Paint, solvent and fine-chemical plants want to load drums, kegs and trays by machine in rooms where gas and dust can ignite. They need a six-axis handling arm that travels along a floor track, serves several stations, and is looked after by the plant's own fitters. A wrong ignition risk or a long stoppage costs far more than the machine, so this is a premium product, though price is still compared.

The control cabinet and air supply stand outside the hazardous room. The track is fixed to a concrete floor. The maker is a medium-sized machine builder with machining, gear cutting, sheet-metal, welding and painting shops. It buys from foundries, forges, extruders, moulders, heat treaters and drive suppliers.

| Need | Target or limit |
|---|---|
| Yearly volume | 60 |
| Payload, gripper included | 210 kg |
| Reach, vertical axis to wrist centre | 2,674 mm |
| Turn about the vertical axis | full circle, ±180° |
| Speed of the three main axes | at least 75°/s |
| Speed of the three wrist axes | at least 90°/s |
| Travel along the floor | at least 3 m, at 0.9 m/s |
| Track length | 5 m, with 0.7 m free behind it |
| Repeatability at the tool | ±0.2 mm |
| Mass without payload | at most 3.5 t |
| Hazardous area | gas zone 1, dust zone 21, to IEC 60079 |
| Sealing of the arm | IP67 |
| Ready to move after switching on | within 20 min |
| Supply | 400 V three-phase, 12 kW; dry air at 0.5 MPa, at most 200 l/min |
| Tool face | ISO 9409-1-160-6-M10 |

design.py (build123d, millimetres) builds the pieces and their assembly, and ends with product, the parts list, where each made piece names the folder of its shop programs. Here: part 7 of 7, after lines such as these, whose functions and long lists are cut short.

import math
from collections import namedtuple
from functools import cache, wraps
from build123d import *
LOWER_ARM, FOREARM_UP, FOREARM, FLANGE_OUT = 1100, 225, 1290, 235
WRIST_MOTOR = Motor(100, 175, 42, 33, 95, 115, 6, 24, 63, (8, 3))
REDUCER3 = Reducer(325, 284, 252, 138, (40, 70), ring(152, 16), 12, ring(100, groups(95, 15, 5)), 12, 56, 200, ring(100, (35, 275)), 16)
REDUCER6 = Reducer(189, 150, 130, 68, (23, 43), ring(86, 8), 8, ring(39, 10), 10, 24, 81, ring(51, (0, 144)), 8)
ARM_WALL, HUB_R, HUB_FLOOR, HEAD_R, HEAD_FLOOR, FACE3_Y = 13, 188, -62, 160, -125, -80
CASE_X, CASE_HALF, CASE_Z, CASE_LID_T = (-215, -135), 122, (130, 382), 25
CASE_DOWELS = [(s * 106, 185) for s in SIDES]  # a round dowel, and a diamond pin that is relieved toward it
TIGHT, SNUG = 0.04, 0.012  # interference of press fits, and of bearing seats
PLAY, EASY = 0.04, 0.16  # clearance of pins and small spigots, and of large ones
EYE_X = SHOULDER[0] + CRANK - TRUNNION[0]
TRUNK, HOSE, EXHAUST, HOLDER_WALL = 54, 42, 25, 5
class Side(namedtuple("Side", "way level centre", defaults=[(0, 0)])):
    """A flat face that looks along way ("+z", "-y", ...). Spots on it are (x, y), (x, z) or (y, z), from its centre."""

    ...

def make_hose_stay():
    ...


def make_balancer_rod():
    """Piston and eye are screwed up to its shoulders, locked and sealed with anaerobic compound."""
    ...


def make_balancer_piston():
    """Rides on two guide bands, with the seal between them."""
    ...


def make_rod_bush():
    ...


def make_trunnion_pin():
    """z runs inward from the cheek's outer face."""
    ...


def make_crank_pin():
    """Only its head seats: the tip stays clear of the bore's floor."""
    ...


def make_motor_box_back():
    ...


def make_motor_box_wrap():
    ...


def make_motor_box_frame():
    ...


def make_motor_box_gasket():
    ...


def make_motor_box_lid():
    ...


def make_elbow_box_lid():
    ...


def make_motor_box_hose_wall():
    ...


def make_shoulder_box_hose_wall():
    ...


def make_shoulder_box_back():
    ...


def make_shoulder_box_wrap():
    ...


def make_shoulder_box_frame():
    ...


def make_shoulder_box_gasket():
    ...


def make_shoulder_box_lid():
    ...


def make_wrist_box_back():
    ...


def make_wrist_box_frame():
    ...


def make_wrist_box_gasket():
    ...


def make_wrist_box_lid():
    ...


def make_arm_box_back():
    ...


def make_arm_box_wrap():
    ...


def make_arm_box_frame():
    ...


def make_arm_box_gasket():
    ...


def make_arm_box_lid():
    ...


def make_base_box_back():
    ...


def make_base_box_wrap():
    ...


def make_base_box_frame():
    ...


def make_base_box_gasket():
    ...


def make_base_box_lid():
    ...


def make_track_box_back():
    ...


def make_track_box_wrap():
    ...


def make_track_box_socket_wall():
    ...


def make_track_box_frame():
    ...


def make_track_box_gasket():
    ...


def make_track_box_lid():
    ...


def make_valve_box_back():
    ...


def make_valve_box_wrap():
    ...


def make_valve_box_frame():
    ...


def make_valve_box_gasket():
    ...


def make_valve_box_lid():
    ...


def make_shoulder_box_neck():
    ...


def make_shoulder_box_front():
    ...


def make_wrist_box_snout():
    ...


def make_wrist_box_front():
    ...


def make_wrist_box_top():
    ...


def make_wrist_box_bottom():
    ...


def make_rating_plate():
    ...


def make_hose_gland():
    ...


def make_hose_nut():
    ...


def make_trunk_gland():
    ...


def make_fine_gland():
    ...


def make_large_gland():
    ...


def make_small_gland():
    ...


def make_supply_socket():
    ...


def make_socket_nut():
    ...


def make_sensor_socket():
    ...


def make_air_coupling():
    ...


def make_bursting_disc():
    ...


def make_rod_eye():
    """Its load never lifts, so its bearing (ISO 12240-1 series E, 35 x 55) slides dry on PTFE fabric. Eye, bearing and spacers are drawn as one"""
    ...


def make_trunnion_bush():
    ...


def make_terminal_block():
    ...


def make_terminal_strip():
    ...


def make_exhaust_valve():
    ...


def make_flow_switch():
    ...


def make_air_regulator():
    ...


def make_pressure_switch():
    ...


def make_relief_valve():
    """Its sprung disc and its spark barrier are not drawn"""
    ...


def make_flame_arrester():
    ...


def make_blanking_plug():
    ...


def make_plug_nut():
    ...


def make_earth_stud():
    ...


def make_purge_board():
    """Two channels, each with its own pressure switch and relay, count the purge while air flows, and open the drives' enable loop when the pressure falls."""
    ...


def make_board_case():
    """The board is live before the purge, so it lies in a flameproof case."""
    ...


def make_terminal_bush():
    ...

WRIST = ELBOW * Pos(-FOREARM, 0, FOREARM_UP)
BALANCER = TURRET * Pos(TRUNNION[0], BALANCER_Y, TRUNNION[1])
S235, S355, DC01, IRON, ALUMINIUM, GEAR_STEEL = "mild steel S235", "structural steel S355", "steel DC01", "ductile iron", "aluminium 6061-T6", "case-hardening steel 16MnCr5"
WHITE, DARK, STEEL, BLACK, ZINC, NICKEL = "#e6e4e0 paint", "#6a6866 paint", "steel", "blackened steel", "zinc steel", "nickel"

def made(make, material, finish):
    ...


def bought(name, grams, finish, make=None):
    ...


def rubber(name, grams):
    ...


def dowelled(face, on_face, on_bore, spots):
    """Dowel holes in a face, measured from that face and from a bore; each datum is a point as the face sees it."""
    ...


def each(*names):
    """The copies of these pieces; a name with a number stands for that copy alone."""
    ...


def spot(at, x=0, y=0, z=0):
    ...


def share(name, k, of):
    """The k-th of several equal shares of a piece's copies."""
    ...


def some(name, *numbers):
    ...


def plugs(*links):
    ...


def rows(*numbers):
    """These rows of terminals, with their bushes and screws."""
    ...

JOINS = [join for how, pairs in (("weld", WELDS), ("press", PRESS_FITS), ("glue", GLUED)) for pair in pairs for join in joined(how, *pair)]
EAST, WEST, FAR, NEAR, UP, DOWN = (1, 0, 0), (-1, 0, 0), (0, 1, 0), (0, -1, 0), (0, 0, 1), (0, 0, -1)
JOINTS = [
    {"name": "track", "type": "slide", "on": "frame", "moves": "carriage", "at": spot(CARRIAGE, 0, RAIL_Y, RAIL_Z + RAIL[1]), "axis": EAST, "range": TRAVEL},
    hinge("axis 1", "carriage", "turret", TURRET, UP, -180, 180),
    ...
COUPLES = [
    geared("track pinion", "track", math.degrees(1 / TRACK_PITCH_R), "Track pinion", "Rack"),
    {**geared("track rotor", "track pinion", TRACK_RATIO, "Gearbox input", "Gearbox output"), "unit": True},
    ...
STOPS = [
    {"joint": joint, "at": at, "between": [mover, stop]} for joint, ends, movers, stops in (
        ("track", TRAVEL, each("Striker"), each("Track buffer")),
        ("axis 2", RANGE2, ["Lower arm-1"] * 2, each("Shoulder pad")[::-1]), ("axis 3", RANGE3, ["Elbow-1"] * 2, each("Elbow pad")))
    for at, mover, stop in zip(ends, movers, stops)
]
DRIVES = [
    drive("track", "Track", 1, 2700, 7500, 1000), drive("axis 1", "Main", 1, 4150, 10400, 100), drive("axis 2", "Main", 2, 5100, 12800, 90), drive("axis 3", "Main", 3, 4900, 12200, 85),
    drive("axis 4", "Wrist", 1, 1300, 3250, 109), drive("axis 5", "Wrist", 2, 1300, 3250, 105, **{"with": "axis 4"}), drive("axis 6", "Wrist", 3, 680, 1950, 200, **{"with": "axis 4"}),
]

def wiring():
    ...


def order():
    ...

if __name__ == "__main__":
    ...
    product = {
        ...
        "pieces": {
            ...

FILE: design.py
            "Bursting disc": bought("bursting disc plug 380 bar, M14 x 1.5 with seal", 40, ZINC, make_bursting_disc),
            "Rod bush": made(make_rod_bush, "phosphor bronze", "bronze"),
            "Rod seal": {"bought": "polyurethane rod seal 32 x 40 x 5.7, ISO 5597, 400 bar", "material": "TPU", "finish": "black rubber", "grams": 4},
            "Rod wiper": rubber("metal-cased rod wiper 32 x 40 x 4", 6),
            "Barrel ring": {"bought": "ORING 60x3", "material": "rubber NBR"},
            "Balancer rod": made(make_balancer_rod, "steel C45", "chrome"),
            "Balancer piston": made(make_balancer_piston, "cast iron", STEEL),
            "Piston ring": {"bought": "ORING 44.5x3.5", "material": "rubber NBR"},
            "Piston seal": {**bought("polyurethane piston seal ring 56 x 45 x 4.2, ISO 7425-1, 400 bar", 3, "#2f7f8f plastic"), "material": "TPU"},
            "Guide band": {**bought("split bronze-filled PTFE guide band 56 x 53 x 5.8", 4, "#7a5a3a plastic"), "material": "PTFE", "flexible": True},
            "Rod eye": bought("hydraulic rod end with sealed maintenance-free spherical plain bearing, hard chrome on PTFE fabric, 35 bore, 220 kN dynamic, M24", 1400, WHITE, make_rod_eye),
            "Trunnion bush": bought("self-lubricating flanged bronze bush 40 x 46 x 33", 130, "bronze", make_trunnion_bush),
            "Trunnion pin": made(make_trunnion_pin, "alloy steel 42CrMo4", WHITE),
            "Trunnion screw": {"bought": "ISO4762 M8x20", "finish": ZINC},
            "Crank pin": made(make_crank_pin, "alloy steel 42CrMo4", WHITE),
            "Crank pin screw": {"bought": "ISO4762 M6x16", "finish": ZINC},
            "Motor box back": made(make_motor_box_back, S235, DARK),
            "Motor box wrap": made(make_motor_box_wrap, DC01, DARK),
            "Motor box hose wall": made(make_motor_box_hose_wall, DC01, DARK),
            "Motor box frame": made(make_motor_box_frame, S235, DARK),
            "Motor box gasket": made(make_motor_box_gasket, "silicone", "dark grey rubber"),
            "Motor box lid": made(make_motor_box_lid, S235, DARK),
            "Elbow box lid": made(make_elbow_box_lid, S235, DARK),
            "Motor box screw": {"bought": "ISO10642 M5x12", "finish": DARK},
            "Shoulder box back": made(make_shoulder_box_back, S235, DARK),
            "Shoulder box wrap": made(make_shoulder_box_wrap, DC01, DARK),
            "Shoulder box hose wall": made(make_shoulder_box_hose_wall, DC01, DARK),
            "Shoulder box frame": made(make_shoulder_box_frame, S235, DARK),
            "Shoulder box gasket": made(make_shoulder_box_gasket, "silicone", "dark grey rubber"),
            "Shoulder box lid": made(make_shoulder_box_lid, S235, DARK),
            "Shoulder box screw": {"bought": "ISO10642 M5x12", "finish": DARK},
            "Wrist box back": made(make_wrist_box_back, S235, DARK),
            "Wrist box frame": made(make_wrist_box_frame, S235, DARK),
            "Wrist box gasket": made(make_wrist_box_gasket, "silicone", "dark grey rubber"),
            "Wrist box lid": made(make_wrist_box_lid, S235, DARK),
            "Wrist box screw": {"bought": "ISO10642 M5x12", "finish": DARK},
            "Arm box back": made(make_arm_box_back, S235, DARK),
            "Arm box wrap": made(make_arm_box_wrap, DC01, DARK),
            "Arm box frame": made(make_arm_box_frame, S235, DARK),
            "Arm box gasket": made(make_arm_box_gasket, "silicone", "dark grey rubber"),
            "Arm box lid": made(make_arm_box_lid, S235, DARK),
            "Arm box screw": {"bought": "ISO10642 M5x12", "finish": DARK},
            "Base box back": made(make_base_box_back, S235, DARK),
            "Base box wrap": made(make_base_box_wrap, DC01, DARK),
            "Base box frame": made(make_base_box_frame, S235, DARK),
            "Base box gasket": made(make_base_box_gasket, "silicone", "dark grey rubber"),
            "Base box lid": made(make_base_box_lid, S235, DARK),
            "Base box screw": {"bought": "ISO10642 M5x12", "finish": DARK},
            "Track box back": made(make_track_box_back, S235, DARK),
            "Track box wrap": made(make_track_box_wrap, DC01, DARK),
            "Track box socket wall": made(make_track_box_socket_wall, DC01, DARK),
            "Track box frame": made(make_track_box_frame, S235, DARK),
            "Track box gasket": made(make_track_box_gasket, "silicone", "dark grey rubber"),
            "Track box lid": made(make_track_box_lid, S235, DARK),
            "Track box screw": {"bought": "ISO10642 M5x12", "finish": DARK},
            "Valve box back": made(make_valve_box_back, S235, DARK),
            "Valve box wrap": made(make_valve_box_wrap, DC01, DARK),
            "Valve box frame": made(make_valve_box_frame, S235, DARK),
            "Valve box gasket": made(make_valve_box_gasket, "silicone", "dark grey rubber"),
            "Valve box lid": made(make_valve_box_lid, S235, DARK),
            "Valve box screw": {"bought": "ISO10642 M5x12", "finish": DARK},
            "Shoulder box neck": made(make_shoulder_box_neck, DC01, DARK),
            "Shoulder box front": made(make_shoulder_box_front, S235, DARK),
            "Wrist box snout": made(make_wrist_box_snout, DC01, DARK),
            "Wrist box front": made(make_wrist_box_front, S235, DARK),
            "Wrist box top": made(make_wrist_box_top, DC01, DARK),
            "Wrist box bottom": made(make_wrist_box_bottom, DC01, DARK),
            "Blanking plug": bought("Ex stopping plug M16 x 1.5 with seal", 4, "black plastic", make_blanking_plug),
            "Plug nut": bought("gland lock nut M16 x 1.5", 6, NICKEL, make_plug_nut),
            "Rating plate": made(make_rating_plate, "stainless steel 304", "#77777a paint"),
            "Earth stud": bought("weld-on earth stud M8", 14, NICKEL, make_earth_stud),
            "Earth nut": {"bought": "ISO4032 M8", "finish": ZINC},
            "Base box bolt": {"bought": "ISO4762 M8x16", "finish": ZINC},
            "Arm box bolt": {"bought": "ISO4762 M8x20", "finish": ZINC},
            "Track box bolt": {"bought": "ISO4762 M8x20", "finish": ZINC},
            "Track box nut": {"bought": "ISO4032 M8", "finish": STEEL},
            "Valve box bolt": {"bought": "ISO4762 M8x16", "finish": ZINC},
            "Handle": {**bought("weld-on bow handle, 120 centres", 110, DARK), "material": S235},
            "Terminal block": bought("terminal block of 10 poles with plugs and earth rail, 690 V 41 A", 260, "#8f9499 plastic", make_terminal_block),
            "Terminal strip": bought("Ex e terminal strip of 30 two-tier poles with plugs and earth rail, 690 V 41 A", 480, "#8f9499 plastic", make_terminal_strip),
            "Terminal bush": bought("weld-on steel bush M4 x 8", 3, STEEL, make_terminal_bush),
            "Terminal screw": {"bought": "ISO4762 M4x12", "finish": ZINC},
            "Box earth stud": bought("weld-on earth stud M8", 14, NICKEL, make_earth_stud),
            "Box earth nut": {"bought": "ISO4032 M8", "finish": ZINC},
            "Motor box gland": bought("Ex swivel hose fitting M63 x 1.5 with seal, for conduit 54", 520, NICKEL, make_trunk_gland),
            "Shoulder box gland": bought("Ex swivel hose fitting M50 x 1.5 with seal, for conduit 42", 330, NICKEL, make_hose_gland),
            "Shoulder wall gland": bought("Ex swivel hose fitting M63 x 1.5 with seal, for conduit 54", 520, NICKEL, make_trunk_gland),
            "Elbow box gland": bought("Ex swivel hose fitting M50 x 1.5 with seal, for conduit 42", 330, NICKEL, make_hose_gland),
            "Elbow wall gland": bought("Ex hose fitting M63 x 1.5 with seal and reducer, for conduit 42", 560, NICKEL, make_trunk_gland),
            "Wrist box gland": bought("Ex swivel hose fitting M50 x 1.5 with seal, for conduit 42", 330, NICKEL, make_hose_gland),
            "Wrist box small gland": bought("Ex hose fitting M32 x 1.5 with seal, for conduit 25", 140, NICKEL, make_large_gland),
            "Arm box gland": bought("Ex swivel hose fitting M50 x 1.5 with seal, for conduit 42", 330, NICKEL, make_hose_gland),
            "Base hose gland": bought("Ex swivel hose fitting M63 x 1.5 with seal, for conduit 54", 520, NICKEL, make_trunk_gland),
            "Hose nut": bought("gland lock nut M50 x 1.5", 58, NICKEL, make_hose_nut),
            "Trunk nut": bought("gland lock nut M63 x 1.5", 105, NICKEL, make_socket_nut),
            "Power nut": bought("gland lock nut M63 x 1.5", 105, NICKEL, make_socket_nut),
            "Signal nut": bought("gland lock nut M50 x 1.5", 58, NICKEL, make_hose_nut),
            "Base hose holder": {**bought(f"weld-on conduit holder with hinged, lined ring for {TRUNK}", 220, WHITE), "material": S235},
            "Riser holder": {**bought(f"weld-on conduit holder with hinged, lined ring for {TRUNK}", 130, DARK), "material": S235},
            "Hose stay": made(make_hose_stay, S235, WHITE),
            "Stay screw": {"bought": "ISO4762 M8x16", "finish": ZINC},
            "Stay holder": {**bought(f"weld-on conduit holder with hinged, lined ring for {HOSE}", 110, WHITE), "material": S235},
            "Arm sleeve": {**bought("antistatic polyurethane wear sleeve for a 52 hole, 20 long", 10, "#dcd8ce plastic"), "material": "TPU"},
            "Bore sleeve": {**bought("antistatic polyurethane wear sleeve for a 116 hole, 20 long", 22, "#dcd8ce plastic"), "material": "TPU"},
            "Base box gland": bought("Ex multi-cable gland M63 x 1.5, seven holes for 11 to 13", 520, NICKEL, make_trunk_gland),
            "Base box small gland": bought("Ex cable gland M20 x 1.5", 60, NICKEL, make_small_gland),
            "Track box gland": bought("Ex multi-cable gland M63 x 1.5, seven holes for 11 to 13", 520, NICKEL, make_trunk_gland),
            "Track box small gland": bought("Ex cable gland M20 x 1.5", 60, NICKEL, make_small_gland),
            "Signal gland": bought("Ex multi-cable gland M50 x 1.5, four holes for 10", 330, NICKEL, make_hose_gland),
            "Fine gland": bought("Ex cable gland M16 x 1.5, for 4 to 8", 45, NICKEL, make_fine_gland),
            "Valve box gland": bought("Ex hose fitting M32 x 1.5 with seal, for conduit 25", 140, NICKEL, make_large_gland),
            "Flame arrester": bought("sintered flame arrester M20 x 1.5", 90, NICKEL, make_flame_arrester),
            "Regulator breather": bought("sintered flame arrester M20 x 1.5", 90, NICKEL, make_flame_arrester),
            "Relief valve": bought("Ex relief valve M32 x 1.5 with spark barrier, 25 mm bore, opening at 7 kPa, 300 l/min at 8 kPa", 190, NICKEL, make_relief_valve),
            "Supply socket": bought("keyed Ex power socket M63 x 1.5 with seal, 690 V: 9 contacts of 40 A, 19 of 23 A and 14 of 5 A", 620, NICKEL, make_supply_socket),
            "Signal socket": bought("keyed Ex signal socket M63 x 1.5 with seal, 73 contacts, 60 V 5 A", 620, NICKEL, make_supply_socket),
            "Socket nut": bought("gland lock nut M63 x 1.5", 105, NICKEL, make_socket_nut),
            "Sensor socket": bought("keyed intrinsically safe socket M20 x 1.5, 4 contacts", 40, "#3a5f9e plastic", make_sensor_socket),
            "Air coupling": bought("bulkhead air coupling M32 for 12 mm tube, 1 MPa, with 1.8 mm restrictor", 170, NICKEL, make_air_coupling),
            "Exhaust valve": bought("encapsulated solenoid exhaust valve 24 V 2 W, normally shut, 10 mm bore, relieving at 6 kPa", 320, "black plastic", make_exhaust_valve),
            "Pressure switch": bought("encapsulated differential pressure switch 50 to 500 Pa, 24 V 1 A", 140, "#3a5f9e plastic", make_pressure_switch),
            "Flow switch": bought("encapsulated air flow switch, closing at 60 l/min, 24 V 1 A", 190, "#3a5f9e plastic", make_flow_switch),
            "Air regulator": bought("air regulator 0.5 MPa to 5 kPa, 150 l/min, with sealed bonnet and reference port", 380, STEEL, make_air_regulator),
            "Device bush": bought("weld-on steel bush M4 x 8", 3, STEEL, make_terminal_bush),
            "Device screw": {"bought": "ISO4762 M4x10", "finish": ZINC},
            "Purge board": made(make_purge_board, "FR4", "green"),
            "Board case": bought("flameproof aluminium case Ex d IIB, 180 x 116 x 88", 1950, "#9a9c9e paint", make_board_case),
            "Board case lid": bought("lid of a flameproof aluminium case Ex d IIB, 180 x 116 x 88", 560, "#9a9c9e paint"),
            "Board case screw": {"bought": "ISO4762 M6x20", "finish": ZINC},
            "Board case gland": bought("Ex d barrier gland M20 x 1.5", 60, NICKEL, make_small_gland),
            "Board case bush": bought("weld-on steel bush M4 x 8", 3, STEEL, make_terminal_bush),
            "Board case bolt": {"bought": "ISO4762 M4x12", "finish": ZINC},
            "Board screw": {"bought": "ISO4762 M3x6", "finish": ZINC},
        },
        "bodies": {
            "frame": each("Far beam", "Near beam", "Beam cap", "Cross member", "Trough stand", "Rail pad", "Rack ledge", "Rear rack ledge", "Foot plate", "Gusset", "Foot back",
                "Floor plate", "Levelling screw", "Levelling nut", "Holding screw", "Holding nut", "Anchor", "Anchor nut", "End plate", "End plate screw",
                "Front trough", "Rear trough", "Duct", "Stop plate", "Track buffer", "Limit dog", "Guide rail", "Rail screw", "Rack", "Rack screw", "Guide cover",
                "Cover screw", "Bracket post", "Box bracket", "Cable chain", "Chain screw", "Chain nut", "Feed grommet", "Track box back", "Track box wrap",
                "Track box frame", "Track box gasket", "Track box lid", "Track box screw", "Earth stud-2", "Earth stud-3", "Earth nut-2", "Earth nut-3",
                "Track box bolt", "Track box nut", "Handle-2", "Box earth stud-7", "Box earth nut-7", "Track box gland", "Track box small gland", "Supply socket",
                "Air coupling", "Ledge screw", "Track box socket wall", *rows(9, 10), "Signal gland-1", "Fine gland-1", "Signal socket", "Socket nut", "Sensor socket",
                "Power nut-1", "Signal nut-1", "Relief valve-1"),
            "carriage": each("Carriage plate", "Skirt", "Striker", "Cable bridge", "Lead grommet", "Distributor plate", "Sensor plate", "Box tray", "Chain block",
                "Chain end screw", "Saddle", "Saddle screw", "Guide block", "Block screw", "Drive plate", "Drive plate screw", "Gearbox case", "Gearbox screw",
                "Track motor stator", "Track motor brake", "Track motor encoder", "Track motor screw", "Track motor gland", "Lubricator", "Lubricator screw",
                "Distributor", "Distributor screw", "Limit sensor", "Base", "Base screw", "Base dowel", "Base diamond pin", "Reducer 1 case", "Reducer 1 main bearing", "Reducer 1 lip seal",
                "Reducer 1 case ring", "Reducer 1 case screw", "Base box back", "Base box wrap", "Base box frame", "Base box gasket", "Base box lid", "Base box screw",
                "Rating plate", "Earth stud-1", "Earth nut-1", "Base box bolt", "Box earth stud-6", "Box earth nut-6", "Base box gland", "Base box small gland",
                "Purge board", "Board screw", "Sensor junction", "Junction screw", "Bore seal", *plugs("base"), *rows(7, 8), "Base hose gland", "Trunk nut-1",
                "Signal gland-2", "Fine gland-2", "Air regulator", *share("Device bush", 4, 5), *share("Device screw", 4, 5), "Board case", "Board case lid",
                "Board case screw", "Board case gland", "Board case bush", "Board case bolt", "Power nut-2", "Signal nut-2", "Relief valve-2", "Regulator breather", "Base hose holder"),
            "track pinion": each("Gearbox output", "Track pinion", "Pinion washer", "Pinion screw"),
            "track rotor": each("Gearbox input", "Track motor rotor"),
            "turret": each("Turret", "Guard tube", "Shoulder pad", "Reducer 1 carrier", "Reducer 1 face ring", "Reducer 1 output screw", "Reducer 2 case",
                "Reducer 2 main bearing", "Reducer 2 lip seal", "Reducer 2 case ring", "Reducer 2 case screw", "Main motor stator-1", "Main motor stator-2",
                "Main motor brake-1", "Main motor brake-2", "Main motor encoder-1", "Main motor encoder-2", "Main motor ring-1", "Main motor ring-2", "Motor 1 screw",
                "Motor 2 screw", "Trunnion pin", "Trunnion screw", "Motor box back-1", "Motor box wrap-1", "Motor box hose wall-1", "Motor box frame-1", "Motor box gasket-1",
                "Motor box lid-1", *share("Motor box screw", 0, 2), "Shoulder box back", "Shoulder box wrap", "Shoulder box frame", "Shoulder box gasket",
                "Shoulder box lid", "Shoulder box screw", "Shoulder box neck", "Shoulder box front", "Box earth stud-1", "Box earth stud-3", "Box earth nut-1",
                "Box earth nut-3", "Motor box gland", "Shoulder box gland", "Shoulder wall gland", *plugs("turret"), *rows(1, 3), "Hose nut-2", *some("Trunk nut", 2, 3, 4),
                *each("Box back screw")[:8], "Shoulder box hose wall", "Riser holder", "Bore sleeve"),
            "lower arm": each("Lower arm", "Box bar", "Bar screw", "Reducer 2 carrier", "Reducer 2 face ring", "Reducer 2 output screw", "Reducer 3 carrier",
                "Reducer 3 face ring", "Reducer 3 output screw", "Reducer 3 dowel", "Crank pin", "Crank pin screw", "Arm box back", "Arm box wrap", "Arm box frame", "Arm box gasket",
                "Arm box lid", "Arm box screw", "Arm box bolt", "Handle-1", "Box earth stud-5", "Box earth nut-5", "Arm box gland", "Elbow pad", *plugs("lower arm"),
                *rows(5, 6), *some("Hose nut", 4, 5), "Hose stay", "Stay screw", "Stay holder", "Arm sleeve"),
            "elbow": each("Elbow", "Gear case lid", "Gear case screw", "Gear case dowel", "Gear case diamond pin", "Forearm", "Forearm screw", "Reducer 3 case", "Reducer 3 main bearing",
                "Reducer 3 lip seal", "Reducer 3 case ring", "Reducer 3 case screw", "Reducer 4 case", "Reducer 4 main bearing", "Reducer 4 lip seal",
                "Reducer 4 case ring", "Reducer 4 case screw", "Main motor stator-3", "Wrist motor stator", "Main motor brake-3", "Wrist motor brake",
                "Main motor encoder-3", "Wrist motor encoder", "Main motor ring-3", "Wrist motor ring", "Motor 3 screw", "Wrist motor screw", "Tube 4 bearing outer",
                "Motor box back-2", "Motor box wrap-2", "Motor box hose wall-2", "Motor box frame-2", "Motor box gasket-2", "Elbow box lid", *share("Motor box screw", 1, 2),
                "Wrist box back", "Wrist box frame", "Wrist box gasket", "Wrist box lid", "Wrist box screw", "Valve box back", "Valve box wrap", "Valve box frame",
                "Valve box gasket", "Valve box lid", "Valve box screw", "Wrist box snout", "Wrist box front", "Wrist box top", "Wrist box bottom", "Blanking plug",
                "Plug nut", "Valve box bolt", "Box earth stud-2", "Box earth stud-4", "Box earth nut-2", "Box earth nut-4", "Elbow box gland", "Elbow wall gland",
                "Wrist box gland", "Wrist box small gland", "Valve box gland", "Flame arrester", "Exhaust valve", "Pressure switch", "Flow switch",
                *each("Device bush")[:8], *each("Device screw")[:8], "Forearm seal", "Tube 4 seal", *plugs("elbow", "forearm"), *rows(2, 4), *some("Hose nut", 1, 3), "Trunk nut-5",
                *each("Box back screw")[8:], "Earth stud-4", "Earth nut-4"),
            "wrist": each("Wrist body", "Reducer 4 carrier", "Reducer 4 face ring", "Reducer 4 output screw", "Reducer 5 case", "Reducer 5 main bearing",
                "Reducer 5 lip seal", "Reducer 5 case ring", "Reducer 5 case screw", "Bearing cartridge", "Tube 5 front bearing outer", "Tilt bearing inner",
                "Cross shaft bearing outer-1", "Cross shaft bearing outer-2", "Outer spacer-1", "Circlip-1", *plugs("wrist body")),
            "tilt": each("Tilt housing", "Side cover", "Side cover screw", "Tilt arm", "Tilt arm screw", "Tilt arm dowel", "Tilt arm diamond pin", "Reducer 5 carrier", "Reducer 5 face ring",
                "Reducer 5 output screw", "Reducer 6 case", "Reducer 6 main bearing", "Reducer 6 lip seal", "Reducer 6 case ring", "Reducer 6 case screw",
                "Tilt bearing outer", "Cross shaft bearing outer-3", "Cross shaft bearing outer-4", "Outer spacer-2", "Circlip-2", "Idler pin", "Idler spacer",
                "Idler bearing inner", "Tilt seal", *plugs("tilt housing", "tilt arm", "side cover")),
            "flange": each("Tool flange", "Flange plug", "Reducer 6 carrier", "Reducer 6 face ring", "Reducer 6 output screw", "Reducer 6 dowel"),
            "centre gear": each("Reducer 1 input"),
            "rotor 2": each("Reducer 2 input", "Main motor rotor-2"),
            "rotor 3": each("Reducer 3 input", "Main motor rotor-3"),
            "tube 4": each("Reducer 4 input", "Axis 4 gear", "Axis 4 tube", "Large key-1", "Large key-2", "Tube 4 bearing inner", "Tube 5 rear bearing outer", "Tube 5 seal"),
            "input 5": each("Reducer 5 input", "Large mitre-2"),
            "input 6": each("Reducer 6 input", "Small mitre-4", "Input shim"),
            "rotor 1": each("Main motor rotor-1", "Axis 1 pinion", "Axis 1 washer", "Axis 1 end screw"),
            "rotor 4": each("Wrist motor rotor-1", "Wrist pinion-1", "Wrist pinion spacer-1", "Wrist pinion washer-1", "Wrist pinion screw-1"),
            "rotor 5": each("Wrist motor rotor-2", "Wrist pinion-2", "Wrist pinion spacer-2", "Wrist pinion washer-2", "Wrist pinion screw-2"),
            "shaft 6": each("Wrist motor rotor-3", "Axis 6 coupling", "Axis 6 shaft", "Small mitre-1", "Small key-1", "Small key-2", "Shaft 6 bearing inner",
                "Mitre shim-1", "Shaft 6 middle bearing inner", "Coupling plug"),
            "tube 5": each("Axis 5 gear", "Axis 5 tube", "Axis 5 nose", "Large mitre-1", "Large key-3", "Large key-4", "Tube 5 rear bearing inner",
                "Tube 5 front bearing inner", "Shaft 6 bearing outer", "Shaft 6 middle bearing outer", "Shaft 6 seal"),
            "cross shaft A": each("Cross shaft-1", "Small mitre-2", "Small key-3", "Small key-4", "Cross shaft bearing inner-1", "Cross shaft bearing inner-2",
                "Side pinion", "Mitre shim-2", "Inner spacer-1", "Side washer-1", "Side screw-1"),
            "cross shaft B": each("Cross shaft-2", "Small mitre-3", "Small key-5", "Small key-6", "Cross shaft bearing inner-3", "Cross shaft bearing inner-4",
                "Side gear", "Mitre shim-3", "Inner spacer-2", "Side washer-2", "Side screw-2"),
            "balancer": each("Balancer head", "Balancer barrel", "Balancer yoke", "Balancer plate", "Accumulator", "Accumulator ring", "Tie screw", "Filling coupling",
                "Oil plug", "Rod bush", "Rod seal", "Barrel ring", "Trunnion bush", "Accumulator nut", "Pressure gauge", "Bursting disc", "Rod wiper"),
            "rod": each("Balancer rod", "Balancer piston", "Piston ring", "Rod eye", "Piston seal", "Guide band"),
            "side idler": each("Side idler", "Idler bearing outer"),
            "stop dog": each("Stop dog", "Dog screw", "Dog shim"),
        },
        "tolerances": {
            "Lower arm": dowelled(Side("+y", FACE3_Y, (0, LOWER_ARM)), (0, REDUCER3.carrier / 2 - 12), (0, (REDUCER3.carrier + EASY) / 2, 2), REDUCER3.dowels),
            "Tool flange": dowelled(Side("-z", 0), (0, REDUCER6.carrier / 2 - 12), (0, (REDUCER6.carrier + EASY) / 2, 2), REDUCER6.dowels),
            "Elbow": dowelled(Side("-x", CASE_X[0]), (0, CASE_Z[1] - 12), (0, FOREARM_UP - (WRIST_MOTOR.pilot + PLAY) / 2, CASE_X[0] - CASE_X[1] + 9), CASE_DOWELS),
            "Gear case lid": dowelled(Side("+x", CASE_X[0]), (0, CASE_Z[1] - 12), (0, FOREARM_UP - (110 - SNUG) / 2, -9), CASE_DOWELS),
        },
        "joins": JOINS,
        "joints": JOINTS,
        "couples": COUPLES,
        "loops": [{"between": ["rod", "lower arm"], "at": spot(BALANCER, EYE_X), "axis": FAR}],
        "stops": STOPS,
        "followers": [{"joint": "stop dog", "between": ["Stop dog-1", "Turret-1"], "pushed": True}],
        "slings": [["Cable chain-1", "frame", "carriage"]],
        "drives": DRIVES,
        "tools": [{"on": "Tool flange-1", "at": spot(WRIST, -FLANGE_OUT), "payload_kg": 210}],
        # Supply rails. The cabinet, with its seven servo drives, contactors, stop button and air unit, stands outside the hazardous area.
        #   400 V three-phase, 32 A: one fused drive a motor, by the supply socket (42 contacts), its own orange cable in the chain, and the hoses. Motors 1 to 3 take 14.5 A and 36 A at peak,
        #   on 2.5 mm2 cores, 40 A contacts and 41 A terminals; the wrist's and the track's take 18 A at peak or less, on 1.5 mm2 and 23 A contacts.
        #   A motor's cores end on its own 9 terminals; those of the motors beyond it run through its box unbroken.
        #   24 V DC, 10 A: seven brakes of 1 A on the drives' brake outputs, by the same way; purge board, exhaust valve and lubricator, 1 A, by the signal socket and one green cable.
        #   5 V DC, 1.5 A: seven absolute encoders on the drives' feedback inputs, by the signal socket, three green cables and screened pairs in the hoses.
        #   8 V, intrinsically safe: two limit sensors on the cabinet's isolating inputs, by their junction, the blue line and the blue socket; they share no cable, gland or terminal.
        #   Earth: a core in each line and hose, to the rail of each row of terminals and from there to the box's stud; each box bonds its link through a bare machined pad.
        #   Air, 0.5 MPa: the air coupling, whose restrictor passes 150 l/min at most, and the 12 mm line to the regulator in the base box, which reads against outside air by its breather.
        #   From there at 5 kPa in series through the base, motor 1, shoulder, arm, motor 3, wrist and valve boxes to the exhaust valve, flow switch and flame arrester, which with the hoses
        #   take some 3 kPa at 70 l/min. The trackside box holds only Ex e terminals, and is not purged. It and the base box each have a relief valve: a parted tube or a stuck regulator
        #   raises them to 8 kPa at most, half of what their walls bear.
        #   The purge board counts only while the flow switch sees 60 l/min: 15 minutes change the 150 l six times. Each of its two channels has a pressure switch, which reads
        #   against the second arrester, and a force-guided relay; neither starts unless both relays, its own switch and the flow switch have been seen open.
        #   Both relays lie in series with the stop button, in the loop that holds the cabinet's contactors in: any one cuts the 400 V and the brake and encoder supplies.
        "cables": wiring(),
        "order": order(),
        "show": [
            {"move": {"track": -1900, "axis 1": 55, "axis 2": 10, "axis 3": -10, "axis 5": -45}, "seconds": 2.2},
            {"move": {"axis 2": 45, "axis 3": 5, "axis 5": -50, "axis 6": 90}, "seconds": 0.8},
            {"move": {"axis 2": 0, "axis 3": 10, "axis 4": 60}, "seconds": 0.8},
            {"move": {"track": 0, "axis 1": 0, "axis 3": 0, "axis 4": 0, "axis 5": 0, "axis 6": 0}, "seconds": 2.2},
        ],
        "stands": False,
        "mounted": each("Floor plate", "Anchor"),
        "spec": {"grams": 2900000, "volts": 400, "watts": 12000, "ip": 67, "mates": [["Tool flange-1", "PCD 160"]]},
    }
